We make training equipment for technical schools and sell it through dealers, who deliver, install and service it. Schools are asking for a small six-axis robot arm on a wheeled cabinet that holds its own controls, and we expect to sell 120 a year.

1. The arm handles 3 kg including the tool, with its centre on the flange's axis and up to 80 mm beyond the flange. Reach from the waist axis to the flange is 720 mm.
2. Tools fit ISO 9409-1-31.5-4-M5 and need air at 6 bar and 24 V signals.
3. The three main axes reach 150°/s and the wrist axes 200°/s. The waist turns at least 150° either way. Repeatability is ±0.1 mm.
4. The work surface is 600 to 800 mm above the floor. It carries two upright faces, one to the left and one to the right, for our practice fixtures (eight M8 on a 150 mm circle). Each face has a sensor and a socket, and the arm can work on both with an 80 mm tool.
5. With the arm parked, the station passes a doorway 900 mm wide and 2,000 mm high. It is at most 1,100 mm long and 210 kg.
6. It must not tip when someone leans on it sideways with 250 N at 1.1 m while the loaded arm works stretched to that side.
7. Supply is a 230 V socket, 2 kVA at most.
8. Safety follows EN ISO 10218-1: stops within reach at the front and both sides, 250 mm/s when teaching, no falling arm at power loss, and a way to free a trapped person.
9. A dealer can exchange the drive of any of the three main axes as a unit, with hand tools.
10. We weld, fold, machine, print, paint and assemble. Our suppliers cast, forge, mould, extrude, stamp, cut gears and build electronics.

**Design reasoning**

**What the arm must hold**

The worst static case is the arm stretched level, with the payload 80 mm beyond the flange. I estimate the moving masses at 4 kg for the upper arm, 6 for the elbow, 3 for the forearm and 1.5 for the wrist.

Links of 295 mm and 300 mm, with a 70 mm elbow offset and a shoulder 40 mm ahead of the waist, reach 40 + 295 + √(300² + 70²) + 78 = 721 mm.

| Axis | Static need, N m | Rated / peak, N m | Speed |
|---|---|---|---|
| Waist | none, inertia only | 87 / 157 | 180°/s |
| Shoulder | about 70, of which payload 3 × 9.81 × 0.761 = 22 | 87 / 157 | 180°/s |
| Elbow | about 26 | 40 / 82 | 180°/s |
| Roll | about 5 | 17 / 43 | 225°/s |
| Bend | about 5, of which payload 3 × 9.81 × 0.158 = 4.7 | 5.4 / 16 | 225°/s |
| Flange | near none, load on axis | 3.7 / 12 | 360°/s |

The motors can supply this. At 3,000 rpm the 400 W motor gives 1.27 N m, which is 89 N m through 100:1 at 70 % efficiency. The elbow's 200 W give 45 for 26. The bend axis has the least in hand: about 5 of 5.4 N m, with a guessed wrist mass. If weighing shows more, it needs a stronger reducer.

**Four choices that shape the station**

| Question | Option | Result |
|---|---|---|
| Gearing | Planetary, 3 arcmin of play | 0.63 mm lost at 721 mm: out |
| | Strain wave with crossed roller output bearing | chosen |
| Cables past shoulder and elbow | Through the drives | two 8 mm sheathed cables need 16 mm, and the elbow's bore is 15: out |
| | Outside, in two 30 mm conduits | chosen; they can be changed without opening a joint |
| Large links | Milled from solid | the turret alone needs a block of about 37 kg: out |
| | Sand cast, then machined | chosen |
| Standing firm | Ballast on the casters' feet | needs 214 kg with no margin: out |
| | Outriggers | chosen |

The last row follows from the tipping sum. The push gives 250 × 1.1 = 275 N m. The shoulder drive's peak adds 157, which includes holding the stretched arm, and the shoulder's 40 mm offset about 14. At 180°/s the stretched arm also pulls outward at the shoulder's height of 1.1 m: 7.8 kg m × 3.14² × 1.1 = 85. In all that is 531. A station of 180 kg resists with 447 N m on the casters' feet, 253 mm from the middle. With the outriggers folded, their feet at 345 mm, it resists with 609. That is only 1.15 times the load, and on the casters' feet alone it would tip. The usual factor of 1.5 asks for 1.5 × 531 / (180 × 9.81) = 0.451 m. So each outrigger arm swings out on its pin for work, which sets its foot at 367 + 95 = 462 mm: 816 N m, or 1.54 times the load. Under 176 kg it would fall short of 1.5, and the station would need ballast. For doorways it folds in, as drawn. The pin's set screw clamps it either way and, when slackened by half a turn, stays in a groove, so that the arm can't drop.

On the verge of tipping two feet carry all the weight, 883 N each. On 98 mm of arm that bends the pin's 20 mm seat with 110 MPa; its stainless 303 yields at 190 or more.

Switches must keep the drives off until all four arms are out with their feet down. How they sense a swung arm and a loaded foot, and how they join the safety relay, must still be worked out.

**Three drives that come out whole**

Waist and shoulder share one cartridge: size 25 reducer, frameless motor, brake, encoder and two keyed plugs on its tail. The elbow has a size 20 version. The large brake holds 1.4 × 100 = 140 N m against 70.

Shoulder and elbow cartridges slide into a fork from the right. A ball bearing on a trunnion supports the link from the left, so the reducer's bearing doesn't carry it alone. These two trunnions have 0.5 mm of play in their pilots. The bearing lines them up before the screws are tightened.

**A slim wrist**

The roll motor drives a hollow size 17 reducer by a 1:1 belt, which leaves the roll axis free for cables. The bend motor lies across the forearm and drives a flat size 14 unit, also by belt. The last motor sits in the wrist. Its reducer's screws lie on a 34 mm circle and would foul the tool's 31.5 mm circle, so an output hub separates them.

**Stopping a moving arm**

Full speed, reach and load carry about 32 J. At the waist, a steel dog meets a slider after 175.5°. The slider squeezes an 80 mm polyurethane bar by 20 mm: ½ × 3.2 kN × 0.02 m = 32 J. Even loaded at its tip, the stop blade sees 3,200 × 8 / 129 mm³ = 198 MPa. Normalised C45 yields at about 305, and such blows are too rare to tire the root. Shoulder and elbow land on polyurethane pads 1.5° past their range; how far full speed squeezes these must still be worked out. The three wrist axes have only the controller's limits.

**Cabinet and practice faces**

The cabinet is 600 × 800 mm, with a welded frame of 40 × 40 × 2 tube. The 12 mm worktop lies 700 mm above the floor. Two bearers run under the arm's foot, 93 mm ahead of and behind the waist axis.

The practice faces stand 365 mm ahead of the waist and 261 mm to each side. Each has eight M8 threads on a 150 mm circle, a sensor and a socket. To use an 80 mm tool square to a face at its centre, the wrist centre must be 539 mm from the shoulder; it can reach 603. The wrist then bends by about 115° of its 120°. The outermost fixture holes would need about 121°, so the tool must tilt slightly there. That stays open: the bend axis needs more range, or the buyer must agree to the tilt.

**Materials and processes at 120 a year**

| Pieces | Material | Process | What it asks of the shape |
|---|---|---|---|
| Base, turret, upper arm, elbow, forearm | A356, T6 | sand cast, machined | draft, cores, 2 mm machining stock |
| Wrist housing, foot plate, outrigger arms | 6061-T6 | milled | pockets with round corners |
| Motor housings and tail covers, flanges, trunnions, drums, discs | 6061-T6 | turned, drilled | seats true to each other |
| Rotor shafts, drive hub | C45 | turned | |
| Stop dog and slider | C45 | milled | 1 mm radius at the blade's root |
| Shoulder pin, outrigger pins, tool flange | stainless 303 | turned | |
| Frame, stand column and beam | S235 tube | sawn, welded | square cuts |
| Skins, door, front panel | DC01, 1.5 mm | laser cut; door folded | square bends |
| Worktop, pads, brackets | S235 | laser cut or milled | threads where no nut can be reached |
| Other covers and boxes | PA12 | powder printed | no tooling; 2 to 2.5 mm walls in the large covers |
| Stator liners, cable bung | phenolic tube, NBR sheet | sawn, laser cut | constant section |

Reducers, motors, brakes, bearings, belts, casters, drives, switchgear and the pendant are bought.

**Cables, air and safety**

Two trunks, an earth wire and an air hose twist in a 17 mm bore at the waist. The roll axis twists its leads over 187 mm between two saddles. The last motor's leads wind like a clock spring around the bend axis. A tool socket and an air union sit on the forearm.

Six motors total 1,250 W and the 24 V supply gives at most 240 W: 1,490 W before losses and power factor. Whether 2 kVA suffice must be worked out for the hardest move. Stop buttons are on the front and both sides. They open two contactors, the drives' torque chain and the brakes' supply. When teaching, the controller keeps to 250 mm/s; what monitors this must still be worked out. Five axes have spring-applied brakes. A key switch and a selector release one brake at a time, and the link must be held up first. Unheld, it would drop on the trapped person. Without mains no brake would open, so the release has its own 24 V battery on the gear tray, which the power supply keeps charged. A brake takes at most 0.25 A, for which a full 0.8 Ah last 3.2 hours.

**Assembly and service**

The cabinet is welded, coated and wired. Base, waist drive and turret go on from above. The upper arm is held in its fork while its cartridge slides in; the elbow repeats this. Forearm, wrist and covers follow, and the work stand and its sensor box come last.

For service, the shoulder drive leaves sideways once the signal housing and the left flange are off. The elbow's leaves the same way after its trunnion, with the right conduit unclamped and held aside. The waist's lifts out after the turret. With its drive out, nothing holds a link: at the shoulder that is 14.5 kg. A prop must carry the arm before any screw is loosened. Where it seats, clear of the cartridge's way out, must still be worked out. For the waist's drive the arm comes off first and then the turret, its load still to be weighed.

**Check against the brief**

| Target | Verdict |
|---|---|
| 3 kg, 720 mm | met for reach, 721 mm; torque not shown for the bend axis, which uses about 5 of 5.4 N m, until the wrist is weighed; wrist bearings to be tested |
| Tool flange, air, signals | met: four M5 on 31.5 mm, unions for 10 bar, 24 V socket; air flow to be tested |
| Speeds, waist travel | met: 180°/s, at least 225°/s, ±175° |
| ±0.1 mm | to be tested |
| Work surface, two faces | height met, 700 mm; both faces in reach, but the outermost holes only with the tool tilted by about 1°, which stays open; paths to be tested |
| Doorway, length | met: 796 wide with the outriggers folded, 1,552 high parked, about 960 long with the pendant's cord |
| 210 kg | 180 estimated; to be weighed |
| Tipping | missed: 816 against 531 N m by calculation with the outriggers out, but nothing keeps the drives off while they are folded; to be tested |
| 230 V, 2 kVA | 230 V met; 2 kVA to be worked out and measured |
| EN ISO 10218-1 | missed until the teaching speed is monitored; other functions provided, freeing someone in a power cut included; to be assessed and tested |
| Drive exchange | missed until the arm can be held safely; the waist's needs the arm lifted off |
| 120 a year | not shown: the processes suit it, but the shop hours per station must be worked out |

These weak spots stay open:

- The flat wrist reducers bear less tilting load than cup-shaped ones; the payload's moment must be worked out against their rating.
- With the elbow folded, I estimate that the forearm covers pass the upper arm by 2.6 mm and their screws by 1.8. This needs a trial on the first arm, and flatter covers if they touch.
- The shoulder has its whole forward range only when the waist has turned away from the practice faces. The controller must keep the arm off them.

Still missing from the model that follows, and each holding up its release:

- the outriggers' interlock
- the arm's support in service
- the monitor for the teaching speed

design.py (build123d, millimetres) builds the pieces and their assembly, and ends with product, the parts list, where each made piece names the folder of its shop programs. Its other words: bodies: what moves as one, the first standing still; joins: how the copies of a body hold; joints: a tree, each at 0 in the pose drawn; couples: gears, screws, belts and cables; cables: drawn only; order: each copy with the way it comes from, and how far; show: about six seconds of the product at work; yearly: how many are made in a year; spec: the ratings, loads, sizes and flows of such a product; drives: what moves each axis; tools: tool points with their payload; tolerances: datums, sizes and fits that matter, by piece. Part 1 of 6:

FILE: design.py
"""Six-axis teaching arm, 3 kg and 720 mm, on a wheeled controller cabinet."""

import math
from collections import namedtuple
from functools import cache

from build123d import *


# ---------------------------------------------------------------- sketch and hole features

UP = (Align.CENTER, Align.CENTER, Align.MIN)
DOWN = (Align.CENTER, Align.CENTER, Align.MAX)
PITCH = {2.5: 0.45, 3: 0.5, 4: 0.7, 5: 0.8, 6: 1, 8: 1.25, 10: 1.5, 12: 1.75, 14: 1, 16: 1.5, 25: 1.5}
CLEAR = {2.5: 2.9, 3: 3.4, 4: 4.5, 5: 5.5, 6: 6.6, 8: 9, 10: 11, 12: 13.5}
LEAD_IN = 0.5  # chamfer at the mouth of every seat and on turned edges
PILOT_PLAY, CARTRIDGE_PLAY = 0.04, 0.16  # a spigot is this much under its seat
GLUE = 0.04  # play for retaining compound
BEARING_GRIP, BEARING_SLIDE, BEARING_FLOAT = 0.01, 0.02, 0.5  # inner rings are pressed on k5, the shoulder's on m5; outer rings slide in H7 and float in a deeper seat
DOWEL_GRIP = 0.03  # the hole that keeps a pin is reamed this much under
DOWEL_L, DOWEL_PROUD, DOWEL_DEEP = {3: 8, 4: 10}, 4, 5  # one dowel beside each pilot clocks a reducer or cartridge
SLOT_REACH = 0.5  # a dowel that only clocks stands in a slot, which takes this much of pitch error either way
DOWEL_POSITION, CAST_POSITION = 0.02, 0.04  # where a pilot and a round dowel hole meet their mates at once, both lie within this zone; the second holds in the long castings
ZERO_D, WRIST_ZERO_D = 4, 3  # each axis is mastered with a gauge pin, in two reamed holes that line up at its zero
DRAFT = 1.2
DRILL_POINT = 140
SPOT_CLEAR = 4  # a hole also clears this much of a cast face above its level

# A group of holes: the way its face looks, where that face lies, and the centres on the other two axes.
# clear: drilled through; tap: blind thread; thread: tapped through; ream: H7; flat: counterbore; round: milled recess; seat: bored H7
# frame: the place of a sloping face
Holes = namedtuple("Holes", "kind face level points d depth frame", defaults=[Location()])
WAYS = {"+X": (1, 0, 0), "-X": (-1, 0, 0), "+Y": (0, 1, 0), "-Y": (0, -1, 0), "+Z": (0, 0, 1), "-Z": (0, 0, -1)}
CENTRE = [(0, 0)]


def polar(r, angle):
    return r * math.cos(math.radians(angle)), r * math.sin(math.radians(angle))


def ring(pcd, count, start=0, at=(0, 0)):
    return [(at[0] + u, at[1] + v) for u, v in (polar(pcd / 2, start + 360 * k / count) for k in range(count))]


def grid(us, vs):
    return [(u, v) for v in vs for u in us]


def square(u, v=None, at=(0, 0)):
    return grid((at[0] - u / 2, at[0] + u / 2), (at[1] - (v or u) / 2, at[1] + (v or u) / 2))


def mouths(holes, lift=0):
    """The place of each hole's mouth, with z pointing out of it."""
    way, places = Vector(WAYS[holes.face]), []
    for point in holes.points:
        at = list(point)
        at.insert("XYZ".index(holes.face[1]), holes.level)
        places.append(holes.frame * Plane(Vector(at) + way * lift, x_dir=(0, 1, 0) if holes.face[1] == "X" else (1, 0, 0), z_dir=way).location)
    return places


def drilling(holes):
    """Diameter and full depth of the drill that makes these holes."""
    if holes.kind in ("tap", "thread"):
        return round((holes.d - PITCH[holes.d]) * 20) / 20, holes.depth + (3 if holes.kind == "tap" else 2.5) * PITCH[holes.d]
    return (round(holes.d) - (0.2 if holes.d < 13 else 0.25) if holes.kind == "ream" else holes.d), holes.depth + 0.5


def hole_shape(holes):
    r, (core, deep) = holes.d / 2, drilling(holes)
    wall = [(r, SPOT_CLEAR), (r, -holes.depth)]
    if holes.kind == "seat":
        wall[:1] = [(r + 2 * LEAD_IN, SPOT_CLEAR), (r + 2 * LEAD_IN, LEAD_IN), (r, -LEAD_IN)]
    if holes.kind in ("flat", "round", "seat"):
        floor = [(0, -holes.depth)]
    else:
        floor = [(core / 2, -holes.depth)] * (core < holes.d) + [(core / 2, -deep), (0, -deep - core / 2 / math.tan(math.radians(DRILL_POINT / 2)))]
    return Solid.revolve(Face(Wire.make_polygon([(u, 0, v) for u, v in [(0, SPOT_CLEAR), *wall, *floor]])), 360, Axis.Z)


def bore(*groups):
    """Cuts groups of holes into the part that is being built."""
    for holes in groups:
        with Locations(*mouths(holes)):
            add(hole_shape(holes), mode=Mode.SUBTRACT)


def track(corners):
    """An outline round corner circles (x, y, radius), anticlockwise; a hollow corner has a negative radius. Gives each corner's first and last point."""
    leave, meet = [], []
    for (x0, y0, r0), (x1, y1, r1) in zip(corners, corners[1:] + corners[:1]):
        normal = math.degrees(math.atan2(y1 - y0, x1 - x0) - math.acos(round((r0 - r1) / math.hypot(x1 - x0, y1 - y0), 12)))
        u, v = polar(1, normal)
        leave.append((x0 + r0 * u, y0 + r0 * v))
        meet.append((x1 + r1 * u, y1 + r1 * v))
    return list(zip(meet[-1:] + meet[:-1], leave))


def loop(corners):
    if len(corners) == 1:
        return Wire.make_circle(corners[0][2], Plane((*corners[0][:2], 0)))
    ends, edges = track(corners), []
    for (x, y, r), (a, b), (following, _) in zip(corners, ends, ends[1:] + ends[:1]):
        if r:
            edges.append(Edge.make_tangent_arc(a, ((y - a[1]) / r, (a[0] - x) / r, 0), b))
        if math.dist(b, following) > 1e-6:
            edges.append(Edge.make_line(b, following))
    return Wire(edges)


def outline(outer, *inner):
    return Face(loop(outer), [loop(corners) for corners in inner])


def rect(x0, x1, y0, y1, r=0):
    return [(x0 + r, y0 + r, r), (x1 - r, y0 + r, r), (x1 - r, y1 - r, r), (x0 + r, y1 - r, r)]


def window(w, h, r=0, at=(0, 0)):
    return rect(at[0] - w / 2, at[0] + w / 2, at[1] - h / 2, at[1] + h / 2, r)


def rounds(d, points):
    return [[(x, y, d / 2)] for x, y in points]


def slot(a, b, width):
    return [(*a, width / 2), (*b, width / 2)]


def dowel_slot(datum, at, d):
    """The slot for a dowel; it points at the pilot or the first dowel, which places the part."""
    along = (Vector(at) - Vector(datum)).normalized() * SLOT_REACH
    return slot(*[(at[0] + way * along.X, at[1] + way * along.Y) for way in (-1, 1)], d + PILOT_PLAY)


def sector(inner, outer, middle, half, r):
    """A piece of a ring, so many degrees to each side of its middle, with round corners."""
    def corner(radius, way):
        return (*polar(radius, middle + way * (half - math.degrees(math.asin(r / radius)))), r)
    return [corner(inner + r, -1), corner(outer - r, -1), (0, 0, outer), corner(outer - r, 1), corner(inner + r, 1), (0, 0, -inner)]


def sharp(*points):
    return [(x, y, 0) for x, y in points]


def inset(corners, by):
    return [(x, y, r - by) for x, y, r in corners]


def rounded(points, r):
    """A convex polygon, anticlockwise, with its corners rounded."""
    corners = []
    for before, at, after in zip(points[-1:] + points[:-1], points, points[1:] + points[:1]):
        a, b = (Vector(before) - Vector(at)).normalized(), (Vector(after) - Vector(at)).normalized()
        centre = Vector(at) + (a + b).normalized() * (r / math.sin(math.radians(a.get_angle(b) / 2)))
        corners.append((centre.X, centre.Y, r))
    return corners


def chamfered(profile):
    """A turned section of (diameter, z) or (diameter, z, chamfer), anticlockwise, as (radius, z) with its outer corners broken."""
    points, broken = [Vector(p[0] / 2, p[1]) for p in profile], []
    for k, at in enumerate(points):
        a, b = (points[k - 1] - at).normalized(), (points[(k + 1) % len(points)] - at).normalized()
        size = profile[k][2] if len(profile[k]) > 2 else LEAD_IN
        broken += [at + a * size, at + b * size] if size and at.X and b.cross(a).Z > 0.99 else [at]
    return [(p.X, p.Y) for p in broken]


def turned(profile):
    return Face(Wire.make_polygon([(r, 0, z) for r, z in chamfered(profile)]))


def slab(corners, half, edge=0, plane=Plane.YZ, draft=DRAFT):
    """An outline on a parting plane, drawn out to both sides with draft."""
    with BuildPart() as body:
        extrude(plane * outline(corners), half, both=True, taper=draft)
        if edge:
            ends = body.faces().filter_by(Axis((0, 0, 0), plane.z_dir))
            fillet(ends.edges(), edge)
    return body.part


def boss(plane, corners, height, draft=2):
    """A drafted pad or core print that stands on a plane."""
    return Solid.extrude_taper(plane * outline(corners), plane.z_dir * height, draft)


def side(x):
    """The plane across X at x, with (y, z) as its axes."""
    return Plane.YZ.offset(x)


def sideways(corners, x0, x1, draft=2):
    """A drafted pad, pocket or core print from x0 to x1; the outline is (y, z) at x0."""
    return boss(side(x0), corners, x1 - x0, draft) if x1 > x0 else boss(side(-x0), corners, x0 - x1, draft).mirror(Plane.YZ)


def bent(points, t, r):
    """The section of a folded sheet along its middle line; all its bends are square."""
    def face(way):
        corners = []
        for k, at in enumerate(map(Vector, points)):
            a = (at - Vector(points[k - 1])).normalized() if k else None
            b = (Vector(points[k + 1]) - at).normalized() if k + 1 < len(points) else None
            if a is not None and b is not None:
                centre, turn = at + (b - a) * (r + t / 2), a.cross(b).Z
                corners.append((centre.X, centre.Y, way * turn * (r + t / 2) + t / 2))
            else:
                along = b if a is None else a
                corners.append((at.X + way * along.Y * t / 2, at.Y - way * along.X * t / 2, 0))
        return corners
    return outline(face(1) + face(-1)[::-1])


# ---------------------------------------------------------------- main sizes and axes

WIDTH, DEPTH, TOP = 600, 800, 700
WAIST_Y = 275
FOOT_T, BASE_H = 22, 195
TURRET_Z = 949
SHOULDER_Y, SHOULDER_Z = 40, 151  # from the turret's underside
UPPER_ARM = 295
ELBOW_OFFSET, ELBOW_TO_WRIST, WRIST_TO_TOOL = 70, 300, 78
ELBOW_POSE, WRIST_POSE = -10, -80
WAIST_RANGE, SHOULDER_RANGE, ELBOW_RANGE, ROLL_RANGE, BEND_RANGE, TWIST_RANGE = (-175, 175), (-130, 50), (-75, 98), (-175, 175), (-120, 120), (-180, 180)
PAYLOAD = 3  # with its centre up to 80 beyond the tool flange

# Strain wave units with crossed roller output bearing; z points out of the output face, which lies on z = 0
Gear = namedtuple("Gear", "od flange pcd count m body depth seat stub bore shaft out out_pcd out_count out_m stub_d stub_pcd proud grams")
GEAR_25 = Gear(115, 9, 102, 12, 4, 90, 27.5, 21, 6, 29, 35, 76, 57, 12, 4, 42, 35.5, 1, (1478, 420, 150))
GEAR_20 = Gear(95, 8, 84, 12, 3, 74, 25.5, 19, 6, 21, 26, 62, 46, 8, 4, 34, 27.5, 1, (998, 276, 90))
GEAR_17 = Gear(84, 7, 74, 12, 3, 64, 28.5, 20, 7, 19, 24, 54, 40, 12, 3, 32, 25.5, 1, (720, 200, 80))
GEAR_14 = Gear(74, 6, 64, 8, 3, 54, 8, 13, 5, 14, 18, 45, 34, 8, 3, 27, 20.5, -1, (320, 95, 25))
PILOT = 2  # how deep an output sits in the part that it drives
STUB_SCREWS = 6


def stub_end(gear):
    return gear.seat + gear.depth + gear.stub


def flange_ring(gear, at=(0, 0)):
    return ring(gear.pcd, gear.count, at=at)


def output_ring(gear, at=(0, 0)):
    return ring(gear.out_pcd, gear.out_count, at=at)


def case_dowel(gear, turn=0, way=1, at=(0, 0)):
    """A case's dowel stands half a pitch from its first screw, which lies at the angle turn."""
    return ring(gear.pcd, 1, turn + way * 180 / gear.count, at)


def case_slot(gear, turn=0, way=1, at=(0, 0)):
    """The pilot places a case; its dowel only clocks it, in a radial slot."""
    return dowel_slot(at, *case_dowel(gear, turn, way, at), gear.m)


def output_dowel(gear, face, level, turn=0, way=1, at=(0, 0), depth=None):
    """An output's dowel is pressed into the driven part on the bench and slides into the reducer, so that no press works through its bearing."""
    return Holes("ream", face, level, ring(gear.out_pcd, 1, turn + way * 180 / gear.out_count, at), gear.out_m - DOWEL_GRIP, depth or DOWEL_L[gear.out_m] - DOWEL_PROUD + 1)


# ---------------------------------------------------------------- drive cartridges of waist, shoulder and elbow

# Lengths run back from the output face.
Drive = namedtuple("Drive", "gear stator air rotor stack tail tail_bore bearing wall flange_at rear pilot pilot_len flange pcd m")
LARGE = Drive(GEAR_25, 85, 62, 51, 13, 25, 21, 37, 77, 79, 86, 116, 19, 138, 128, 5)
SMALL = Drive(GEAR_20, 70, 51, 40, 10, 20, 15, 32, 70, 73, 79, 96, 12, 114, 106, 4)
CARTRIDGE_SCREWS, CARTRIDGE_DOWEL = 8, 4
WINDING, AIR_GAP, TAIL_BEARING_W = 5, 0.6, 7
O_RING, O_RING_GAP = 1.5, 1.2
BRAKE_D, BRAKE_L, BRAKE_PCD = 56, 15, 49
ENCODER_AT, ENCODER_W, READER_AT, READER_T = 17, 4, 22, 1.6  # behind the housing
TAIL_FLAT = 0.8  # two flats drive the brake's hub
ENCODER_STEP, ENCODER_D, ENCODER_SCREW = 2, 38, 2.5  # the ring stands against a step of the tail, which sets its gap, and is held by a set screw
LEAD_R, LEAD_HOLE = 26.5, 6
COVER_D, COVER_L, COVER_WALL, COVER_FLANGE, COVER_PCD, COVER_FLANGE_T = 62, 30, 2, 76, 69, 3
# The motor's 230 V and the low voltage of encoder and brake have a plug each, a quarter turn apart; they go in from outside, through windows in the cover
MOTOR_PLUG_W, ENCODER_PLUG_W, LATCH_PLUG_H, LATCH_PLUG_L, LATCH_PLUG_AT, ENCODER_PLUG_TURN = 20, 14, 10, 17.5, 21, -90
MOTOR_LEAD_D, ENCODER_LEAD_D = 7, 5
SOCKET_FACE, SOCKET_L, SOCKET_DEEP = 26.5, 6.5, 4.5
LATCH_PLUG_END = SOCKET_FACE + LATCH_PLUG_L
TUBE_D, TUBE_WALL, COVER_BORE = 19, 1, 22


def stator_at(drive):
    return stub_end(drive.gear) + 1.5


def carrier_end(drive):
    return stator_at(drive) + drive.stack + 1


def liner_size(drive):
    """The insulating ring round the rear end windings is the stator's shoulder, and keeps them 2 from the housing."""
    return drive.stator - 1, drive.wall - stator_at(drive) - drive.stack


def tail_end(drive):
    return drive.rear + ENCODER_AT + ENCODER_W + 0.5


def cartridge_ring(drive, at=(0, 0)):
    return ring(drive.pcd, CARTRIDGE_SCREWS, 180 / CARTRIDGE_SCREWS, at)


def cartridge_dowel(drive, face, level, angle, at=(0, 0)):
    return Holes("ream", face, level, ring(drive.pcd, 1, angle, at), CARTRIDGE_DOWEL, DOWEL_DEEP)


def motor_housing_profile(d):
    g, pilot = d.gear, d.pilot - CARTRIDGE_PLAY
    groove, step, floor = g.body + 2 * O_RING_GAP, g.seat + g.depth + 1.5, d.wall + TAIL_BEARING_W + BEARING_FLOAT
    inside = [(groove, g.seat, 0.3), (groove, g.seat + 2), (g.body + PILOT_PLAY, g.seat + 2, 0.3), (g.body + PILOT_PLAY, step), (d.stator + GLUE, step), (d.stator + GLUE, d.wall),
              (d.bearing + BEARING_SLIDE, d.wall), (d.bearing + BEARING_SLIDE, floor), (d.bearing - 3, floor, 0.3), (d.bearing - 3, d.rear, 0.3)]
    outside = [(d.flange - CARTRIDGE_PLAY, d.rear), (d.flange - CARTRIDGE_PLAY, d.flange_at), (pilot, d.flange_at), (pilot, d.flange_at - d.pilot_len), (d.pilot - 2, d.flange_at - d.pilot_len), (d.pilot - 2, g.seat)]
    return [(p[0], -p[1], *p[2:]) for p in inside + outside]


def motor_housing_holes(d):
    return dict(
        gear=Holes("tap", "+Z", -d.gear.seat, flange_ring(d.gear), d.gear.m, 2.5 * d.gear.m + 2.5),
        dowel=cartridge_dowel(d, "-Z", -d.rear, 180)._replace(d=CARTRIDGE_DOWEL - DOWEL_GRIP, depth=d.rear - d.flange_at + 1),
        flange=Holes("clear", "-Z", -d.rear, cartridge_ring(d), CLEAR[d.m], d.rear - d.flange_at),
        brake=Holes("thread", "-Z", -d.rear, ring(BRAKE_PCD, 3, 60), 3, d.rear - d.wall),
        cover=Holes("tap", "-Z", -d.rear, ring(COVER_PCD, 4, 45), 3, 6),
        lead=Holes("clear", "-Z", -d.rear, [(LEAD_R, 0)], LEAD_HOLE, d.rear - d.wall))


def make_motor_housing(drive):
    with BuildPart() as housing:
        revolve(turned(motor_housing_profile(drive)), Axis.Z)
        bore(*motor_housing_holes(drive).values())
        extrude(Plane.XY.offset(-drive.gear.seat) * outline(case_slot(drive.gear)), -DOWEL_DEEP, mode=Mode.SUBTRACT)
    return housing.part


def rotor_shaft_profile(d):
    face, collar, spigot = stub_end(d.gear), d.rotor + 4, d.gear.stub_d + PILOT_PLAY
    neck, step = d.tail - ENCODER_STEP, d.rear + ENCODER_AT
    points = [(spigot, face - 4), (spigot, face), (d.tail_bore, face), (d.tail_bore, tail_end(d), 0.3), (neck, tail_end(d), 0.3), (neck, step),
              (d.tail + BEARING_GRIP, step, 0.3), (d.tail + BEARING_GRIP, d.wall), (d.tail + 1.8, d.wall, 0.2),
              (d.tail + 1.8, carrier_end(d)), (d.rotor - GLUE, carrier_end(d)), (d.rotor - GLUE, stator_at(d) - 1), (collar, stator_at(d) - 1), (collar, face - 4)]
    return [(p[0], -p[1], *p[2:]) for p in points]


def rotor_shaft_holes(d):
    return Holes("clear", "-Z", -carrier_end(d), ring(d.gear.stub_pcd, STUB_SCREWS), CLEAR[3], carrier_end(d) - stub_end(d.gear))


def make_rotor_shaft(drive):
    with BuildPart() as shaft:
        revolve(turned(rotor_shaft_profile(drive)), Axis.Z)
        with Locations(*[(0, way * (drive.tail / 2 - TAIL_FLAT + 2), -drive.rear) for way in (-1, 1)]):
            Box(drive.tail, 4, tail_end(drive) - drive.rear, align=DOWN, mode=Mode.SUBTRACT)
        bore(rotor_shaft_holes(drive))
    return shaft.part


TAIL_COVER = [(COVER_D - 2 * COVER_WALL, 0), (COVER_FLANGE, 0), (COVER_FLANGE, COVER_FLANGE_T), (COVER_D, COVER_FLANGE_T), (COVER_D, COVER_L, 1.5), (COVER_BORE, COVER_L),
              (COVER_BORE, COVER_L - 3), (COVER_D - 2 * COVER_WALL, COVER_L - 3)]
TAIL_COVER_SCREWS = Holes("clear", "+Z", COVER_FLANGE_T, ring(COVER_PCD, 4, 45), CLEAR[3], COVER_FLANGE_T)
MOTOR_WINDOW, ENCODER_WINDOW = [window(w, LATCH_PLUG_H, 3.2, (0, LATCH_PLUG_AT)) for w in (MOTOR_PLUG_W, ENCODER_PLUG_W)]


def make_tail_cover():
    with BuildPart() as cover:
        revolve(turned(TAIL_COVER), Axis.Z)
        for turn, corners in ((0, MOTOR_WINDOW), (ENCODER_PLUG_TURN, ENCODER_WINDOW)):
            extrude(Rot(0, 0, turn) * (side(SOCKET_FACE) * outline(corners)), COVER_D / 2, mode=Mode.SUBTRACT)
        bore(TAIL_COVER_SCREWS)
    return cover.part


ROLL_TUBE_D, ROLL_TUBE_L = 17, 82


def make_tube(d, length):
    with BuildPart() as tube:
        Cylinder(d / 2, length, align=UP)
        Cylinder(d / 2 - TUBE_WALL, length, align=UP, mode=Mode.SUBTRACT)
    return tube.part


# The waist's tube runs in this bush, whose bell mouth stands still and keeps the leads off the tube's rim; z = 0 is the tail cover's end
BUSH_GRIP, BUSH_MOUTH, BUSH_BELL, BUSH_END = 0.05, 16.4, 2.5, 4
TUBE_BUSH = [(TUBE_D + 0.5, -4.5), (COVER_BORE + 4, -4.5, 0.3), (COVER_BORE + 4, -3, 0.3), (COVER_BORE + BUSH_GRIP, -3), (COVER_BORE + BUSH_GRIP, BUSH_END, 0.2), (BUSH_MOUTH, BUSH_END, 0),
             (BUSH_MOUTH, 0.5, 0.3), (TUBE_D + 0.5, 0.5)]


def make_tube_bush():
    with BuildPart() as bush:
        revolve(turned(TUBE_BUSH), Axis.Z)
        fillet(bush.faces().sort_by(Axis.Z)[-1].inner_wires().edges(), BUSH_BELL)
    return bush.part


# ---------------------------------------------------------------- foot plate, base and waist flange

STOCK = 2  # machining allowance on the castings
# The foundry heat treats the castings to T6 before they are machined. Some inside corners are sharp where a patternmaker would put R 3
FOOT_W, FOOT_BOLTS, FOOT_CABLE_D = 294, 244, 76
BASE_W, BASE_CORNER, BASE_WALL, BASE_DECK, BASE_BOLTS, BASE_LUG_H = 244, 46, 6, 9, 188, 24
WAIST_FLANGE_WEB = 11
WAIST_FACE = TURRET_Z - WAIST_FLANGE_WEB + PILOT - TOP - FOOT_T  # the waist gear's output face, above the base's underside
WELL_D, WELL_FLOOR, WELL_FLOOR_T, WELL_HOLE = 160, WAIST_FACE - LARGE.rear, 12, 86
PANEL_W, PANEL_H, PANEL_Z, PANEL_Y, PANEL_T, PANEL_RIM = 144, 130, 80, -117.5, 2, 13
# Waist stop: the blade of a dog under the flange meets that of a slider at 175.5 degrees either way. The slider lies in a groove of the base, between two polyurethane bars that it squeezes end-on.
# Full speed, reach and load are 32 J, which take 20 of a bar's 80 with 3.2 kN, and bend a blade with 200 MPa at most
STOP_R, STOP_ANGLE, GROOVE_W, GROOVE_DEEP, GROOVE_HALF, GROOVE_CORNER, GROOVE_RIM = 99, 90, 23, 26, 62, 4.5, 6
SLIDER_W, SLIDER_HALF, SLIDER_PROUD, BUFFER_W, BUFFER_H = 22, 16, 3, 20, 25
BLADE_IN, BLADE_OUT, BLADE_HALF, BLADE_H, BLADE_ROOT = 89.5, 103, 2.25, 8, 1
BUFFER_HALF = (GROOVE_HALF - SLIDER_HALF) / 2
STOP_GROOVE = (STOP_R - GROOVE_W / 2, STOP_R + GROOVE_W / 2, STOP_ANGLE, GROOVE_HALF, GROOVE_CORNER)
SLIDER, BLADE = sector(STOP_R - SLIDER_W / 2, STOP_R + SLIDER_W / 2, 0, SLIDER_HALF, 1), sector(BLADE_IN, BLADE_OUT, 0, BLADE_HALF, 1)
RUBBER_GRIP = 0.5  # what holds a rubber part is this much tight
WAIST_ZERO = (-100, -14)
FOOT_DOWELS, FOOT_DOWEL_D, FOOT_DOWEL_DEEP = [(-FOOT_BOLTS / 2 - 12, 0), (FOOT_BOLTS / 2 + 12, 0)], 8, 11
# The left dowel places the foot; the right one only clocks it, in a slot that takes 1 of pitch error either way
FOOT_SLOT = slot(*[(FOOT_DOWELS[1][0] + u, 0) for u in (-1, 1)], FOOT_DOWEL_D + PILOT_PLAY)
BASE_DOWELS, BASE_DOWEL_D, BASE_DOWEL_DEEP = grid((-103, 103), (103,)), 6, 9
BASE_SLOT = dowel_slot(*BASE_DOWELS, BASE_DOWEL_D)
TERMINAL_SIZE, FOOT_REACH, CLIP_REACH = (26, 72, 20), 7, 10  # 36 ways in two rows; from a unit's end, and from a clip's lead, to its screw
BASE_TERMINALS, TRUNK_CLIPS = grid((-62, 62), (-45,)), grid((-62, 62), (32,))  # right behind the connector panel


def feet(points, size):
    return [(x, y + way * (size[1] / 2 + FOOT_REACH)) for x, y in points for way in (-1, 1)]


FOOT_OUTLINE = window(FOOT_W, FOOT_W, 6)
FOOT_HOLES = dict(
    cable=Holes("round", "+Z", FOOT_T, CENTRE, FOOT_CABLE_D, FOOT_T + 0.5),
    bolts=Holes("clear", "+Z", FOOT_T, square(FOOT_BOLTS), CLEAR[12], FOOT_T),
    terminal=Holes("tap", "+Z", FOOT_T, feet(BASE_TERMINALS, TERMINAL_SIZE), 4, 9),
    clips=Holes("tap", "+Z", FOOT_T, [(x + math.copysign(CLIP_REACH, x), y) for x, y in TRUNK_CLIPS], 3, 8),
    base_dowels=Holes("ream", "+Z", FOOT_T, BASE_DOWELS, BASE_DOWEL_D - DOWEL_GRIP, BASE_DOWEL_DEEP),
    earth=Holes("tap", "+Z", FOOT_T, [(-95, 10)], 4, 9),
    sunk=Holes("flat", "-Z", 0, square(BASE_BOLTS), 15, 9),
    base=Holes("clear", "-Z", 9, square(BASE_BOLTS), CLEAR[8], FOOT_T - 9),
    dowel=Holes("ream", "-Z", 0, FOOT_DOWELS[:1], FOOT_DOWEL_D, FOOT_DOWEL_DEEP))


def make_foot_plate():
    with BuildPart() as plate:
        extrude(outline(FOOT_OUTLINE), FOOT_T)
        chamfer(plate.faces().sort_by(Axis.Z)[-1].edges(), 1)
        bore(*FOOT_HOLES.values())
        extrude(outline(FOOT_SLOT), FOOT_DOWEL_DEEP, mode=Mode.SUBTRACT)
    return plate.part


PANEL_SCREWS = square(PANEL_W - 12, PANEL_H - 12)
PANEL_RECESS = window(PANEL_W + 2, PANEL_H + 2, 7, (0, PANEL_Z))
PANEL_WINDOW = window(PANEL_W - 2 * PANEL_RIM, PANEL_H - 2 * PANEL_RIM, 7, (0, PANEL_Z))
PANEL_WALL = 9
BASE_HOLES = dict(
    floor=Holes("round", "+Z", WELL_FLOOR + 4, CENTRE, LARGE.flange + 12, 1),
    seat=Holes("seat", "+Z", WELL_FLOOR + 3, CENTRE, LARGE.flange, 3),
    drive=Holes("thread", "+Z", WELL_FLOOR, cartridge_ring(LARGE), LARGE.m, WELL_FLOOR_T),
    drive_dowel=cartridge_dowel(LARGE, "+Z", WELL_FLOOR, 0),
    zero=Holes("ream", "+Z", BASE_H, [WAIST_ZERO], ZERO_D, 5),
    dowel=Holes("ream", "-Z", 0, BASE_DOWELS[:1], BASE_DOWEL_D, BASE_DOWEL_DEEP),
    foot=Holes("tap", "-Z", 0, square(BASE_BOLTS), 8, 16),
    panel=Holes("thread", "-Y", PANEL_Y, [(x, z + PANEL_Z) for x, z in PANEL_SCREWS], 4, PANEL_WALL))


@cache
def base_body():
    with BuildPart() as body:
        add(boss(Plane.XY.offset(-STOCK), window(BASE_W, BASE_W, BASE_CORNER), BASE_H + 2 * STOCK, DRAFT))
        fillet(body.faces().sort_by(Axis.Z)[-1].edges(), 5)
        floor = WELL_FLOOR + 3 + STOCK
        with Locations((0, 0, floor)):
            Cone(WELL_D / 2, WELL_D / 2 + 2.5, BASE_H + STOCK - floor, align=UP, mode=Mode.SUBTRACT)
        fillet(body.edges().filter_by_position(Axis.Z, floor - 1, floor + 1), 4)
    return body.part


@cache
def base_cores():
    """The room inside"""
    inner, under = window(BASE_W - 2 * BASE_WALL, BASE_W - 2 * BASE_WALL, BASE_CORNER - BASE_WALL), WELL_FLOOR - WELL_FLOOR_T
    with BuildPart() as core:
        add(boss(Plane.XY.offset(-STOCK), inner, BASE_H + STOCK - BASE_DECK, DRAFT))
        with Locations((0, 0, under)):
            Cone(WELL_D / 2 + BASE_WALL, WELL_D / 2 + BASE_WALL + 2.5, BASE_H - under, align=UP, mode=Mode.SUBTRACT)
        fillet(core.faces().sort_by(Axis.Z)[-1].edges(), 4)
        with Locations((0, 0, under - 1)):
            Cone(WELL_HOLE / 2 + 1, WELL_HOLE / 2, 3 + 2 * WELL_FLOOR_T + 6, align=UP)
        with Locations((0, PANEL_Y + PANEL_WALL, -2 * STOCK)):  # pad behind the connector panel
            Box(PANEL_W + 4, 20, PANEL_Z + PANEL_H / 2 + 10, align=(Align.CENTER, Align.MAX, Align.MIN), mode=Mode.SUBTRACT)
        for rim in (inset(sector(*STOP_GROOVE), -GROOVE_RIM), window(110, 30, 0, polar(STOP_R + GROOVE_W / 2, STOP_ANGLE))):  # solid round the stop's groove
            extrude(Plane.XY.offset(BASE_H) * outline(rim), -GROOVE_DEEP - GROOVE_RIM, mode=Mode.SUBTRACT)
        for x, y in square(BASE_BOLTS):  # lugs for the foot plate's screws
            add(boss(Plane.XY.offset(-2 * STOCK), slot((x, y), (1.2 * x, 1.2 * y), 26), BASE_LUG_H + 2 * STOCK), mode=Mode.SUBTRACT)
        add(boss(Plane.XY.offset(-STOCK).rotated((180, 0, 0)), inset(inner, 1), 25))
    return [core.part]


def make_base():
    with BuildPart() as base:
        add(base_body())
        add(base_cores(), mode=Mode.SUBTRACT)
        split(bisect_by=Plane.XY, keep=Keep.TOP)
        split(bisect_by=Plane.XY.offset(BASE_H), keep=Keep.BOTTOM)
        extrude(Plane.XZ.offset(-PANEL_Y) * outline(PANEL_RECESS), 10, mode=Mode.SUBTRACT)
        extrude(Plane.XZ.offset(-PANEL_Y) * outline(PANEL_WINDOW), -PANEL_WALL - 1, mode=Mode.SUBTRACT)
        extrude(Plane.XY.offset(BASE_H) * outline(sector(*STOP_GROOVE)), -GROOVE_DEEP, mode=Mode.SUBTRACT)
        bore(*BASE_HOLES.values())
        extrude(outline(BASE_SLOT), BASE_DOWEL_DEEP, mode=Mode.SUBTRACT)
    return base.part


def bladed(corners, height):
    """A block under z = 0 with a stop blade standing on it; the waist's axis is z."""
    with BuildPart() as block:
        extrude(outline(corners), -height)
        extrude(outline(BLADE), BLADE_H)
        fillet(block.faces().filter_by(Plane.XY).sort_by(Axis.Z)[1].inner_wires().edges(), BLADE_ROOT)
    return block.part


def make_stop_slider():
    return bladed(SLIDER, GROOVE_DEEP + SLIDER_PROUD)


PLUG_W, PLUG_H, PLUG_CUT = 19, 44, (13, 26)
PLUGS = grid((-33, -5.5, 22), (-20,))
PLUG_SCREWS = [(x, y + way * 17.5) for x, y in PLUGS for way in (-1, 1)]
PORTS, PORT_D, AIR_PORT, AIR_M = [(-42, 32), (46, 12)], 12, (10, 34), 14
LAMPS, LAMP_D = grid((-50, -36, -10), (12,)), 6
PANEL_OUTLINE = window(PANEL_W, PANEL_H, 6)
PANEL_CUTS = rounds(CLEAR[4], PANEL_SCREWS) + rounds(CLEAR[3], PLUG_SCREWS) + [window(*PLUG_CUT, 1, at) for at in PLUGS] + rounds(PORT_D + 0.2, PORTS) + rounds(LAMP_D + 0.2, LAMPS)
PANEL_CUTS += rounds(AIR_M + 0.2, [AIR_PORT])


def make_connector_panel():
    with BuildPart() as panel:
        extrude(outline(PANEL_OUTLINE, *PANEL_CUTS), PANEL_T)
    return panel.part


WAIST_FLANGE_D, WAIST_FLANGE_H, WAIST_SKIRT_D = 223, 28, 210  # the skirt ends 4 above the base; it keeps the slider in its groove and fingers from the stop
TURRET_BOLTS = grid((-95, 95), (-28, 28)) + grid((-36, 36), (-62, 88))
TURRET_DOWELS, TURRET_DOWEL_D, TURRET_DOWEL_DEEP = grid((-95, 95), (0,)), 6, 10
TURRET_SLOT = dowel_slot(*TURRET_DOWELS, TURRET_DOWEL_D)
WAIST_RING_D, WAIST_RING_T, COLLAR_PILOT, COLLAR_SCREWS = 176, 20, 37, ring(43, 3, 45)
WAIST_FLANGE = [(COLLAR_PILOT, PILOT - WAIST_FLANGE_WEB), (GEAR_25.out + PILOT_PLAY, PILOT - WAIST_FLANGE_WEB), (GEAR_25.out + PILOT_PLAY, -WAIST_FLANGE_WEB), (WAIST_RING_D, -WAIST_FLANGE_WEB),
                (WAIST_RING_D, -WAIST_RING_T), (WAIST_SKIRT_D, -WAIST_RING_T), (WAIST_SKIRT_D, -WAIST_FLANGE_H), (WAIST_FLANGE_D, -WAIST_FLANGE_H, 1.5), (WAIST_FLANGE_D, 0, 1.5), (COLLAR_PILOT, 0)]
DOG_ANGLE, DOG_HALF, DOG_T, DOG_OUT, DOG_PLAY, DOG_SUNK = STOP_ANGLE + 180, 12, 8, WAIST_SKIRT_D / 2 - 0.5, 0.1, 5.5  # the dog is let into the flange
DOG = sector(WAIST_RING_D / 2, DOG_OUT, 0, DOG_HALF, GROOVE_CORNER)
DOG_POCKET = (WAIST_RING_D / 2 - 5, DOG_OUT + DOG_PLAY, DOG_ANGLE, DOG_HALF + math.degrees(DOG_PLAY / STOP_R), GROOVE_CORNER)


def dog_screws(angle):
    return [polar((BLADE_IN + BLADE_OUT) / 2, angle + way * 7.5) for way in (-1, 1)]


DOG_HOLES = Holes("thread", "-Z", -DOG_T, dog_screws(0), 4, DOG_T)
WAIST_FLANGE_HOLES = dict(
    sunk=Holes("flat", "+Z", 0, output_ring(GEAR_25), 8, 3),
    output=Holes("clear", "+Z", -3, output_ring(GEAR_25), CLEAR[4], WAIST_FLANGE_WEB - PILOT - 3),
    output_dowel=output_dowel(GEAR_25, "+Z", 0, depth=WAIST_FLANGE_WEB - PILOT + 1),
    collar=Holes("thread", "+Z", 0, COLLAR_SCREWS, 3, WAIST_FLANGE_WEB - PILOT),
    turret=Holes("clear", "+Z", 0, TURRET_BOLTS, CLEAR[6], WAIST_FLANGE_WEB),
    heads=Holes("flat", "-Z", -WAIST_RING_T, TURRET_BOLTS, 11, WAIST_RING_T - 5),
    dowels=Holes("ream", "+Z", 0, TURRET_DOWELS, TURRET_DOWEL_D - DOWEL_GRIP, 7),
    zero=Holes("ream", "+Z", 0, [WAIST_ZERO], ZERO_D, WAIST_RING_T + 1),
    dog_sunk=Holes("flat", "+Z", 0, dog_screws(DOG_ANGLE), 8, DOG_SUNK),
    dog=Holes("clear", "+Z", -DOG_SUNK, dog_screws(DOG_ANGLE), CLEAR[4], WAIST_RING_T - DOG_T - DOG_SUNK))
# The waist's cable tube turns with the turret: it is bonded 22 deep in a collar, whose gland shuts the bore, and runs in a bush in the tail cover
FITTING_M, COLLAR_SEAT, COLLAR_END, COLLAR_T, COLLAR_TOP = 25, -2, -24, 3, 14
DRIVE_TUBE_L = COLLAR_SEAT + WAIST_FLANGE_WEB - PILOT + LARGE.rear + COVER_L
TUBE_COLLAR = [(TUBE_D - 2 * TUBE_WALL, COLLAR_SEAT, 0), (TUBE_D + GLUE, COLLAR_SEAT), (TUBE_D + GLUE, COLLAR_END), (25, COLLAR_END), (25, -5), (COLLAR_PILOT - PILOT_PLAY, -5), (COLLAR_PILOT - PILOT_PLAY, 0),
               (49, 0), (49, COLLAR_T), (33, COLLAR_T), (33, COLLAR_TOP), (TUBE_D - 2 * TUBE_WALL, COLLAR_TOP)]
TUBE_COLLAR_HOLES = dict(screws=Holes("clear", "+Z", COLLAR_T, COLLAR_SCREWS, CLEAR[3], COLLAR_T), gland=Holes("tap", "+Z", COLLAR_TOP, CENTRE, FITTING_M, 9))


def make_waist_flange():
    with BuildPart() as flange:
        revolve(turned(WAIST_FLANGE), Axis.Z)
        extrude(Plane.XY.offset(-WAIST_RING_T) * outline(sector(*DOG_POCKET)), DOG_T, mode=Mode.SUBTRACT)
        bore(*WAIST_FLANGE_HOLES.values())
    return flange.part


def make_stop_dog():
    with BuildPart() as dog:
        add(bladed(DOG, DOG_T))
        bore(DOG_HOLES)
    return dog.part


def make_tube_collar():
    with BuildPart() as collar:
        revolve(turned(TUBE_COLLAR), Axis.Z)
        bore(*TUBE_COLLAR_HOLES.values())
    return collar.part


# ---------------------------------------------------------------- the upper arm's outline, and the pads that stop it

HEAD = (0, UPPER_ARM)
HUB_R, HEAD_R, ROOT_HALF, HEAD_HALF, ARM_WALL = 67, 55, 47.5, 40.5, 6.5
ARM_ROOT, ARM_NECK = (45, 75), (32, 234)  # half depth and height where the shank leaves the hub and meets the head
ARM_SIDE = [(0, 0, HUB_R), (ARM_ROOT[0] + 60, ARM_ROOT[1], -60), (ARM_NECK[0] + 35, ARM_NECK[1], -35), (*HEAD, HEAD_R), (-ARM_NECK[0] - 35, ARM_NECK[1], -35), (-ARM_ROOT[0] - 60, ARM_ROOT[1], -60)]
# The shank lands flat on a polyurethane pad just past each end of the shoulder's and the elbow's range
STOP_PAD, STOP_PAD_T, STOP_PAD_FLOOR, STOP_PAD_SCREWS, OVERRUN, STOP_BOSS = (80, 18), 10, 4.5, grid((-20, 20), (0,)), 1.5, 1
SHOULDER_PAD_T, PAD_SUNK, PAD_BULGE = 20, 9, 4  # the shoulder's pads are thicker, and the front one is let into its ramp; their niches leave them room to bulge


def pad_seat(way, height, thick=STOP_PAD_T):
    """The seat of a pad that touches the shank's front (1) or back (-1) at this height; z points at the arm, and y up it on the front."""
    (_, low), (high, _) = track(ARM_SIDE)[1:3]
    lean = math.atan2(high[0] - low[0], high[1] - low[1])
    at = (0, way * (low[0] + (height - low[1]) * math.tan(lean)), height)
    return Plane(at, x_dir=(1, 0, 0), z_dir=(0, -way * math.cos(lean), math.sin(lean))).offset(-thick).location


def on_seat(seat, along, up=-STOP_BOSS):
    """A corner (y, z, 0) on the face from which a pad's seat rises."""
    return (*tuple((seat * Pos(0, along, up)).position)[1:], 0)


def pad_holes(seat):
    return Holes("tap", "+Z", 0, STOP_PAD_SCREWS, 4, 7, seat)


def pad_boss(seat):
    return boss(Plane(seat).offset(-3), window(STOP_PAD[0] + 1, STOP_PAD[1] + 1), 3, 0)


# ---------------------------------------------------------------- turret

SHOULDER = (SHOULDER_Y, SHOULDER_Z)
PLATE_HALF, PLATE_T, PLATE_WALL = 125, 33, 10
CHEEK_IN, CHEEK_OUT, CHEEK_R, CHEEK_WEB = 61.5, 83, 74, 9
TURRET_BACK, TURRET_WALL_Y, TURRET_WALL, BRIDGE_Z = -114, -92, 8, 186
TURRET_SIDE = [(TURRET_BACK + 8, 26, 8), (72, 26, 8), (*SHOULDER, CHEEK_R), (TURRET_BACK + 28, 177, 28)]
TURRET_PLAN = [(22 - PLATE_HALF, 22 - PLATE_HALF, 22), (0, -PLATE_HALF - 2.2, 0), (PLATE_HALF - 22, 22 - PLATE_HALF, 22), (25, 15, 100), (0, 115.6, 0), (-25, 15, 100)]
CONDUIT_D = 30
CHEEK_FITTING = (-60, 108)
BOX_W, BOX_H, BOX_L, BOX_Z, BOX_SCREWS = 106, 84, 36, 133, 96
BOX_SEAT, BOX_WINDOW = window(BOX_W + 4, BOX_H + 4, 7, (0, BOX_Z)), window(60, 36, 7, (0, BOX_Z))
STANDOFF_L, STANDOFF_W, STANDOFF_H, STANDOFF_AT, STANDOFF_PITCH = 30, 38, 42, (-51, 191), 22
STANDOFF_SCREWS = grid((STANDOFF_AT[0] - STANDOFF_PITCH / 2, STANDOFF_AT[0] + STANDOFF_PITCH / 2), STANDOFF_AT[1:])
CHEEK_LEADS, WALL_HOLE = [(-24, 94), (-8, 81), (20, 60), (4, 60)], 10  # signal module, tool, the shoulder's motor and its encoder
SHOULDER_FLANGE_D, SHOULDER_FLANGE_PCD, SHOULDER_FLANGE_PILOT = 100, 88, 74
FORK_FLOOR, FORK_BACK, SHOULDER_ZERO = PLATE_T, -82.4, 57
TURRET_TERMINALS, HARNESS_SCREWS = grid((-45, 45), (-10,)), grid((-40, 40), (61,))
SHOULDER_PADS = [Pos(0, *SHOULDER) * Rot(limit - way * OVERRUN, 0, 0) * pad_seat(way, height, SHOULDER_PAD_T) for limit, way, height in zip(SHOULDER_RANGE, (1, -1), (126, 98))]
TURRET_HOLES = dict(
    drive_seat=Holes("seat", "+X", CHEEK_OUT, [SHOULDER], LARGE.pilot, CHEEK_OUT - CHEEK_IN + 2),
    drive=Holes("tap", "+X", CHEEK_OUT, cartridge_ring(LARGE, SHOULDER), LARGE.m, 11),
    drive_dowel=cartridge_dowel(LARGE, "+X", CHEEK_OUT, 90, SHOULDER),
    right_fitting=Holes("thread", "+X", CHEEK_OUT, [CHEEK_FITTING], FITTING_M, CHEEK_WEB + 2),
    standoff=Holes("tap", "+X", CHEEK_OUT, STANDOFF_SCREWS, 5, 10),
    leads=Holes("clear", "+X", CHEEK_OUT, CHEEK_LEADS, WALL_HOLE, CHEEK_WEB + 2),
    pin_seat=Holes("seat", "-X", -CHEEK_OUT, [SHOULDER], SHOULDER_FLANGE_PILOT, CHEEK_OUT - CHEEK_IN + 2),
    pin=Holes("tap", "-X", -CHEEK_OUT, ring(SHOULDER_FLANGE_PCD, 6, at=SHOULDER), 5, 11),
    zero=Holes("ream", "-X", -CHEEK_OUT, [(SHOULDER_Y, SHOULDER_Z + SHOULDER_ZERO)], ZERO_D, CHEEK_OUT - CHEEK_IN + 1),
    left_fitting=Holes("thread", "-X", -CHEEK_OUT, [CHEEK_FITTING], FITTING_M, CHEEK_WEB + 2),
    box=Holes("thread", "-Y", TURRET_WALL_Y, grid((-BOX_SCREWS / 2, BOX_SCREWS / 2), (BOX_Z,)), 4, TURRET_WALL + 1.5),
    cable=Holes("round", "-Z", PLATE_T - PLATE_WALL - 2, CENTRE, 68, PLATE_WALL + 3),  # also the way to the waist's screws
    waist_zero=Holes("clear", "+Z", PLATE_T, [WAIST_ZERO], 5, PLATE_WALL + 1),
    earth=Holes("thread", "+Z", FORK_FLOOR, [(0, -62)], 4, PLATE_WALL),
    terminals=Holes("thread", "+Z", FORK_FLOOR, feet(TURRET_TERMINALS, TERMINAL_SIZE), 4, PLATE_WALL),
    harness=Holes("thread", "+Z", FORK_FLOOR, HARNESS_SCREWS, 4, PLATE_WALL),
    front_pad=pad_holes(SHOULDER_PADS[0]),
    rear_pad=pad_holes(SHOULDER_PADS[1]),
    bolts=Holes("tap", "-Z", 0, TURRET_BOLTS, 6, 14),
    dowel=Holes("ream", "-Z", 0, TURRET_DOWELS[:1], TURRET_DOWEL_D, TURRET_DOWEL_DEEP))


@cache
def turret_body():
    with BuildPart() as body:
        extrude(Plane.XY.offset(-12) * outline(TURRET_PLAN), PLATE_T + 20)
        add(slab(rect(-140, 140, -10, PLATE_T + 1.5), PLATE_HALF + 1), mode=Mode.INTERSECT)
        fillet([e for e in body.edges() if e.bounding_box().min.Z > PLATE_T / 2 and e.bounding_box().size.X + abs(e.center().X) > 1], 4)
        add(slab(TURRET_SIDE, CHEEK_OUT - 1, 6))
        pad, top = CHEEK_OUT - 8, CHEEK_OUT + STOCK
        add(sideways([(*SHOULDER, LARGE.flange / 2 + 1)], pad, top))
        add(sideways([(*SHOULDER, SHOULDER_FLANGE_D / 2 + 1)], -pad, -top))
        add(sideways(slot(*STANDOFF_SCREWS, 18), pad, top))
        for way in (-1, 1):
            add(sideways([(*CHEEK_FITTING, 22)], way * pad, way * top))
    return body.part

@cache
def turret_cores():
    front, floor = TURRET_WALL_Y + TURRET_WALL, PLATE_T - 2
    ahead, behind = SHOULDER_PADS
    with BuildPart() as fork:  # the sloping edges clear the upper arm until it has squeezed its pads
        ramp = [on_seat(ahead, -14, PAD_SUNK), on_seat(ahead, 24, PAD_SUNK), (144, on_seat(ahead, 24, PAD_SUNK)[1], 0)]
        add(slab([(front + 4, floor + 4, 4), (ramp[0][0] - 8, floor, 0), *ramp, (140, 245, 4), (-140, 230, 0), (front, 185, 0)], CHEEK_IN))
        hollow = [(front + 8, floor + 10, 6), (58, floor + 10, 6), (64, 68, 6), (*SHOULDER, -CHEEK_R + 1), (-42, 166, 6), (front + 8, 166, 6)]
        add(slab(hollow, CHEEK_OUT - 1 - CHEEK_WEB, 3))
        add(sideways([(*SHOULDER, LARGE.pilot / 2 - 1.5)], CHEEK_IN - 2, CHEEK_OUT + 30))
        add(sideways([(*SHOULDER, SHOULDER_FLANGE_PILOT / 2 - 1.5)], 2 - CHEEK_IN, -CHEEK_OUT - 30))
        flats = [(front - 3, floor - 3, 0), on_seat(ahead, -10, PAD_SUNK - 5), on_seat(ahead, -14, PAD_SUNK - 1), (ramp[0][0] - 2, FORK_FLOOR, 0),
                 (FORK_BACK + 2, FORK_FLOOR + 2, -2), (FORK_BACK, 80, 0), (front - 3, 86, 0)]
        ledge = [on_seat(behind, -13, 0), (front - 2, BOX_Z + 19, 0), on_seat(behind, 10, -4), on_seat(behind, 10, 0)]
        extrude(Plane.YZ * outline(flats), CHEEK_IN + 1, both=True, mode=Mode.SUBTRACT)  # for terminal blocks and harness cover
        extrude(Plane.YZ * outline(ledge), STOP_PAD[0] / 2 + 1, both=True, mode=Mode.SUBTRACT)
        for seat, lean in ((ahead, -16), (behind, 0)):
            niche = [on_seat(seat, -11, 0), on_seat(seat, 33, 0), on_seat(seat, 33, SHOULDER_PAD_T), on_seat(seat, lean - 11, SHOULDER_PAD_T)]
            extrude(Plane.YZ * outline(niche), STOP_PAD[0] / 2 + PAD_BULGE, both=True)
    recess = slab(rect(-160, TURRET_WALL_Y - 1.5, floor, BRIDGE_Z + 1, 4), CHEEK_IN)
    with BuildPart() as under:
        lugs = [slot((x, y), (1.3 * x, y), 20) if abs(x) > 50 else slot((x, y), (x, y + math.copysign(60, y)), 18) for x, y in TURRET_BOLTS]
        extrude(Plane.XY.offset(-8) * outline(inset([c for c in TURRET_PLAN if c[2]], PLATE_WALL)), 8 + PLATE_T - PLATE_WALL)
        for lug in lugs + [slot((x, y), (1.3 * x, y), 16) for x, y in TURRET_DOWELS] + [rect(-50, 50, 79, 130)]:
            extrude(Plane.XY.offset(-8) * outline(lug), PLATE_T + 8, mode=Mode.SUBTRACT)
        add(slab(rect(-142, 132, -32, -1.2, 3), PLATE_HALF + 12))
    return [fork.part, recess, under.part]


def make_turret():
    with BuildPart() as turret:
        add(turret_body())
        for core in turret_cores():
            add(core, mode=Mode.SUBTRACT)
        split(bisect_by=Plane.XY, keep=Keep.TOP)
        for way in (-1, 1):
            extrude(side(way * CHEEK_OUT) * outline(rect(-130, 130, 70, 240)), way * 5, mode=Mode.SUBTRACT)
        extrude(Plane.XZ.offset(-TURRET_WALL_Y) * outline(BOX_SEAT), 5, mode=Mode.SUBTRACT)
        extrude(Plane.XZ.offset(-TURRET_WALL_Y) * outline(BOX_WINDOW), -TURRET_WALL - 1, mode=Mode.SUBTRACT)
        bore(*TURRET_HOLES.values())
        extrude(outline(TURRET_SLOT), TURRET_DOWEL_DEEP, mode=Mode.SUBTRACT)
    return turret.part


# The cover over the turret's terminal blocks slides out forward under the hub; only sheathed cables leave it, by notches in its rear edge
HARNESS_HALF, HARNESS_TOP, HARNESS_FRONT, HARNESS_WALL = CHEEK_IN - 1, 74, 54, 2
HARNESS_NOTCHES = {"power": (-45, 8), "earth": (-35, 3.5), "air": (-27, 4), "board": (22, 7), "signal": (45, 8)}  # x and the cable's diameter


def make_harness_cover():
    rear = FORK_BACK + 0.5
    with BuildPart() as cover:
        for wall, mode in ((0, Mode.ADD), (HARNESS_WALL, Mode.SUBTRACT)):
            front, top = HARNESS_FRONT - wall, HARNESS_TOP - wall
            section = sharp((rear + 2 - 3 * wall, FORK_FLOOR - wall), (front, FORK_FLOOR - wall), (front, top - 18), (front - 20, top), (rear - wall, top), (rear - wall, FORK_FLOOR + 2))
            extrude(Plane.YZ * outline(section), HARNESS_HALF - wall, both=True, mode=mode)
        for x, y in HARNESS_SCREWS:
            extrude(Plane.XY.offset(FORK_FLOOR) * outline(rect(x - 7, x + 7, HARNESS_FRONT - 1.5, y + 6, 1), [(x, y, CLEAR[4] / 2)]), 3)
        for x, d in HARNESS_NOTCHES.values():
            extrude(Plane.XY.offset(HARNESS_TOP) * outline(slot((x, rear - 5), (x, rear + d / 2), d + 0.6)), -HARNESS_WALL, mode=Mode.SUBTRACT)
        extrude(side(HARNESS_HALF) * outline(slot((rear - 5, CHEEK_LEADS[2][1]), CHEEK_LEADS[2], MOTOR_LEAD_D + 1)), -HARNESS_WALL, mode=Mode.SUBTRACT)
    return cover.part


# ---------------------------------------------------------------- upper arm

ARM_REAR = [(-ROOT_HALF, -80, 0), (ROOT_HALF, -80, 0), (ROOT_HALF - 300, 65, 300), (HEAD_HALF + 300, 215, -300), (HEAD_HALF, 365, 0), (-HEAD_HALF, 365, 0), (-HEAD_HALF - 300, 215, -300), (300 - ROOT_HALF, 65, 300)]
RIB_HALF, RIB_FLOOR = 27.5, -23
RIB_POCKETS = [[(-23, 73), (23, 73), (0, 91.5)], [(23, 116), (-23, 116), (0, 97.5)], [(-RIB_HALF, 113), (-RIB_HALF, 76), (-4, 94.5)], [(RIB_HALF, 76), (RIB_HALF, 113), (4, 94.5)],
               [(-RIB_HALF, 120), (-2, 120), (-2, 163), (-RIB_HALF, 148)], [(2, 120), (RIB_HALF, 120), (RIB_HALF, 148), (2, 163)],
               [(-RIB_HALF, 181), (-RIB_HALF, 153), (-4, 167)], [(RIB_HALF, 153), (RIB_HALF, 181), (4, 167)],
               [(-RIB_HALF, 186), (-2, 171), (-2, 210), (-RIB_HALF, 210)], [(2, 171), (RIB_HALF, 186), (RIB_HALF, 210), (2, 210)],
               [(-RIB_HALF, 214), (-2, 214), (-2, 242), (-RIB_HALF, 248)], [(2, 214), (RIB_HALF, 214), (RIB_HALF, 248), (2, 242)]]
HUB_FACE, HUB_WEB, HUB_BOSS_R, HUB_END = CHEEK_OUT - LARGE.flange_at, 10, 44, -60
HUB_BEARING, HEAD_BEARING, WRIST_BEARING = (50, 72, 12), (45, 58, 7), (30, 42, 7)  # bore, outside, width
FORK_IN, FORK_OUT = 42.5, 53
HEAD_FACE, HEAD_WEB, HEAD_END = FORK_OUT - SMALL.flange_at, 6, -39
ELBOW_ZERO = 47
CLAMP_AT, CLAMP_X, CLAMP_REACH = (-2, 150), 41.5, (24.5, 24)  # the clamp's screw, its seat, and from there to the conduit
HUB_PLAY = 0.06  # in the hub's seat; it takes up the position of the dowel beside it
ARM_HOLES = dict(
    hub_face=Holes("round", "+X", HUB_FACE + PILOT + STOCK, CENTRE, GEAR_25.body + 6, STOCK),
    hub_seat=Holes("seat", "+X", HUB_FACE + PILOT, CENTRE, GEAR_25.out + HUB_PLAY, PILOT),
    hub=Holes("clear", "+X", HUB_FACE, output_ring(GEAR_25), CLEAR[4], HUB_WEB + 1),
    hub_dowel=output_dowel(GEAR_25, "+X", HUB_FACE, 270, -1),
    head_face=Holes("round", "+X", HEAD_FACE + PILOT + STOCK, [HEAD], GEAR_20.body + 6, STOCK),
    head_seat=Holes("seat", "+X", HEAD_FACE + PILOT, [HEAD], GEAR_20.out + PILOT_PLAY, PILOT),
    head=Holes("clear", "+X", HEAD_FACE, output_ring(GEAR_20, HEAD), CLEAR[4], HEAD_WEB + 1),
    head_dowel=output_dowel(GEAR_20, "+X", HEAD_FACE, 90, -1, HEAD),
    right_pad=Holes("flat", "+X", CLAMP_X + 2, [CLAMP_AT], 16, 2),
    right_clamp=Holes("thread", "+X", CLAMP_X, [CLAMP_AT], 5, 10),
    hub_bearing=Holes("seat", "-X", HUB_END, CENTRE, HUB_BEARING[1] + BEARING_SLIDE, HUB_BEARING[2] + BEARING_FLOAT),
    hub_way=Holes("round", "-X", HUB_END + HUB_BEARING[2], CENTRE, HUB_BEARING[1] - 5, 12),
    hub_sunk=Holes("flat", "-X", HUB_FACE - HUB_WEB - 1, output_ring(GEAR_25), 8, 1),
    head_end=Holes("round", "-X", HEAD_END - STOCK, [HEAD], HEAD_BEARING[1] + 8, STOCK),
    head_bearing=Holes("seat", "-X", HEAD_END, [HEAD], HEAD_BEARING[1] + BEARING_SLIDE, HEAD_BEARING[2] + BEARING_FLOAT),
    head_way=Holes("round", "-X", HEAD_END + HEAD_BEARING[2], [HEAD], HEAD_BEARING[1] - 3, 1),
    head_sunk=Holes("flat", "-X", HEAD_FACE - HEAD_WEB - 5, output_ring(GEAR_20, HEAD), 7.6, 5),
    shoulder_zero=Holes("ream", "-X", -ROOT_HALF, [(0, SHOULDER_ZERO)], ZERO_D, 4),
    elbow_zero=Holes("ream", "-X", -HEAD_HALF, [(ELBOW_ZERO, UPPER_ARM)], ZERO_D, 6),
    left_pad=Holes("flat", "-X", -CLAMP_X - 2, [CLAMP_AT], 16, 2),
    left_clamp=Holes("thread", "-X", -CLAMP_X, [CLAMP_AT], 5, 10))


@cache
def upper_arm_body():
    with BuildPart() as body:
        extrude(Plane.YZ * outline(ARM_SIDE), ROOT_HALF + 5, both=True)
        add(slab(ARM_REAR, HUB_R + 5, plane=Plane.XZ), mode=Mode.INTERSECT)
        fillet([e for e in body.edges() if e.bounding_box().size.X < 10 and abs(e.center().Y) > 1], 4)
        add(sideways([(0, 0, HUB_BOSS_R)], -ROOT_HALF + 8, HUB_END - STOCK - 1.5))
        add(slab(sharp((HUB_END - STOCK - 1, -80), (60, -80), (60, 370), (HUB_END - STOCK - 1, 370)), HUB_R + 5, plane=Plane.XZ), mode=Mode.INTERSECT)
        for pocket in RIB_POCKETS:
            add(boss(Plane.XZ.offset(48), rounded(pocket, 2.5), -48 - RIB_FLOOR), mode=Mode.SUBTRACT)
    return body.part


@cache
def upper_arm_cores():
    """The rooms of both drives, joined through the hollow shank"""
    with BuildPart() as core:
        add(sideways([(0, 0, LARGE.pilot / 2 + 2)], HUB_FACE + PILOT + STOCK, ROOT_HALF + 30, 0))
        add(sideways([(0, 0, 21)], -15, 15, 0))
        add(sideways([(0, 0, HUB_R - ARM_WALL - 1)], HUB_FACE - HUB_WEB - 1, ARM_WALL + 1 - ROOT_HALF, 0))
        add(sideways([(0, 0, HUB_BEARING[1] / 2 - 4.5)], -30, HUB_END - 30, 0))
        add(sideways([(*HEAD, SMALL.pilot / 2 + 1.5)], HEAD_FACE + PILOT + STOCK, HEAD_HALF + 30, 0))
        add(sideways([(*HEAD, 15.5)], -35, 0, 0))
        add(sideways([(*HEAD, HEAD_BEARING[1] / 2 - 3.5)], HEAD_END + HEAD_BEARING[2] - STOCK, HEAD_END - 30, 0))
        shank = rounded([(RIB_FLOOR + 6, 46), (ARM_ROOT[0] - ARM_WALL + 2, 46), (ARM_NECK[0] - ARM_WALL - 2, 256), (RIB_FLOOR + 6, 256)], 5)
        add(slab(shank, HEAD_HALF - ARM_WALL - 1, 4))
    return [core.part]


def make_upper_arm():
    with BuildPart() as arm:
        add(upper_arm_body())
        add(upper_arm_cores(), mode=Mode.SUBTRACT)
        split(bisect_by=side(HUB_END), keep=Keep.TOP)
        bore(*ARM_HOLES.values())
    return arm.part


# Left side of shoulder and elbow: a trunnion in the fork carries a ball bearing in the upper arm.
# Its pilot has play, so that the bearing lines it up with the reducer before its screws are tightened; two jacking threads draw it out with its bearing
TRUNNION_PLAY = 0.5
PIN_D, PIN_OUT, SHOULDER_FLANGE_T = 55, 25, 10
SHOULDER_REACH = CHEEK_OUT + HUB_END
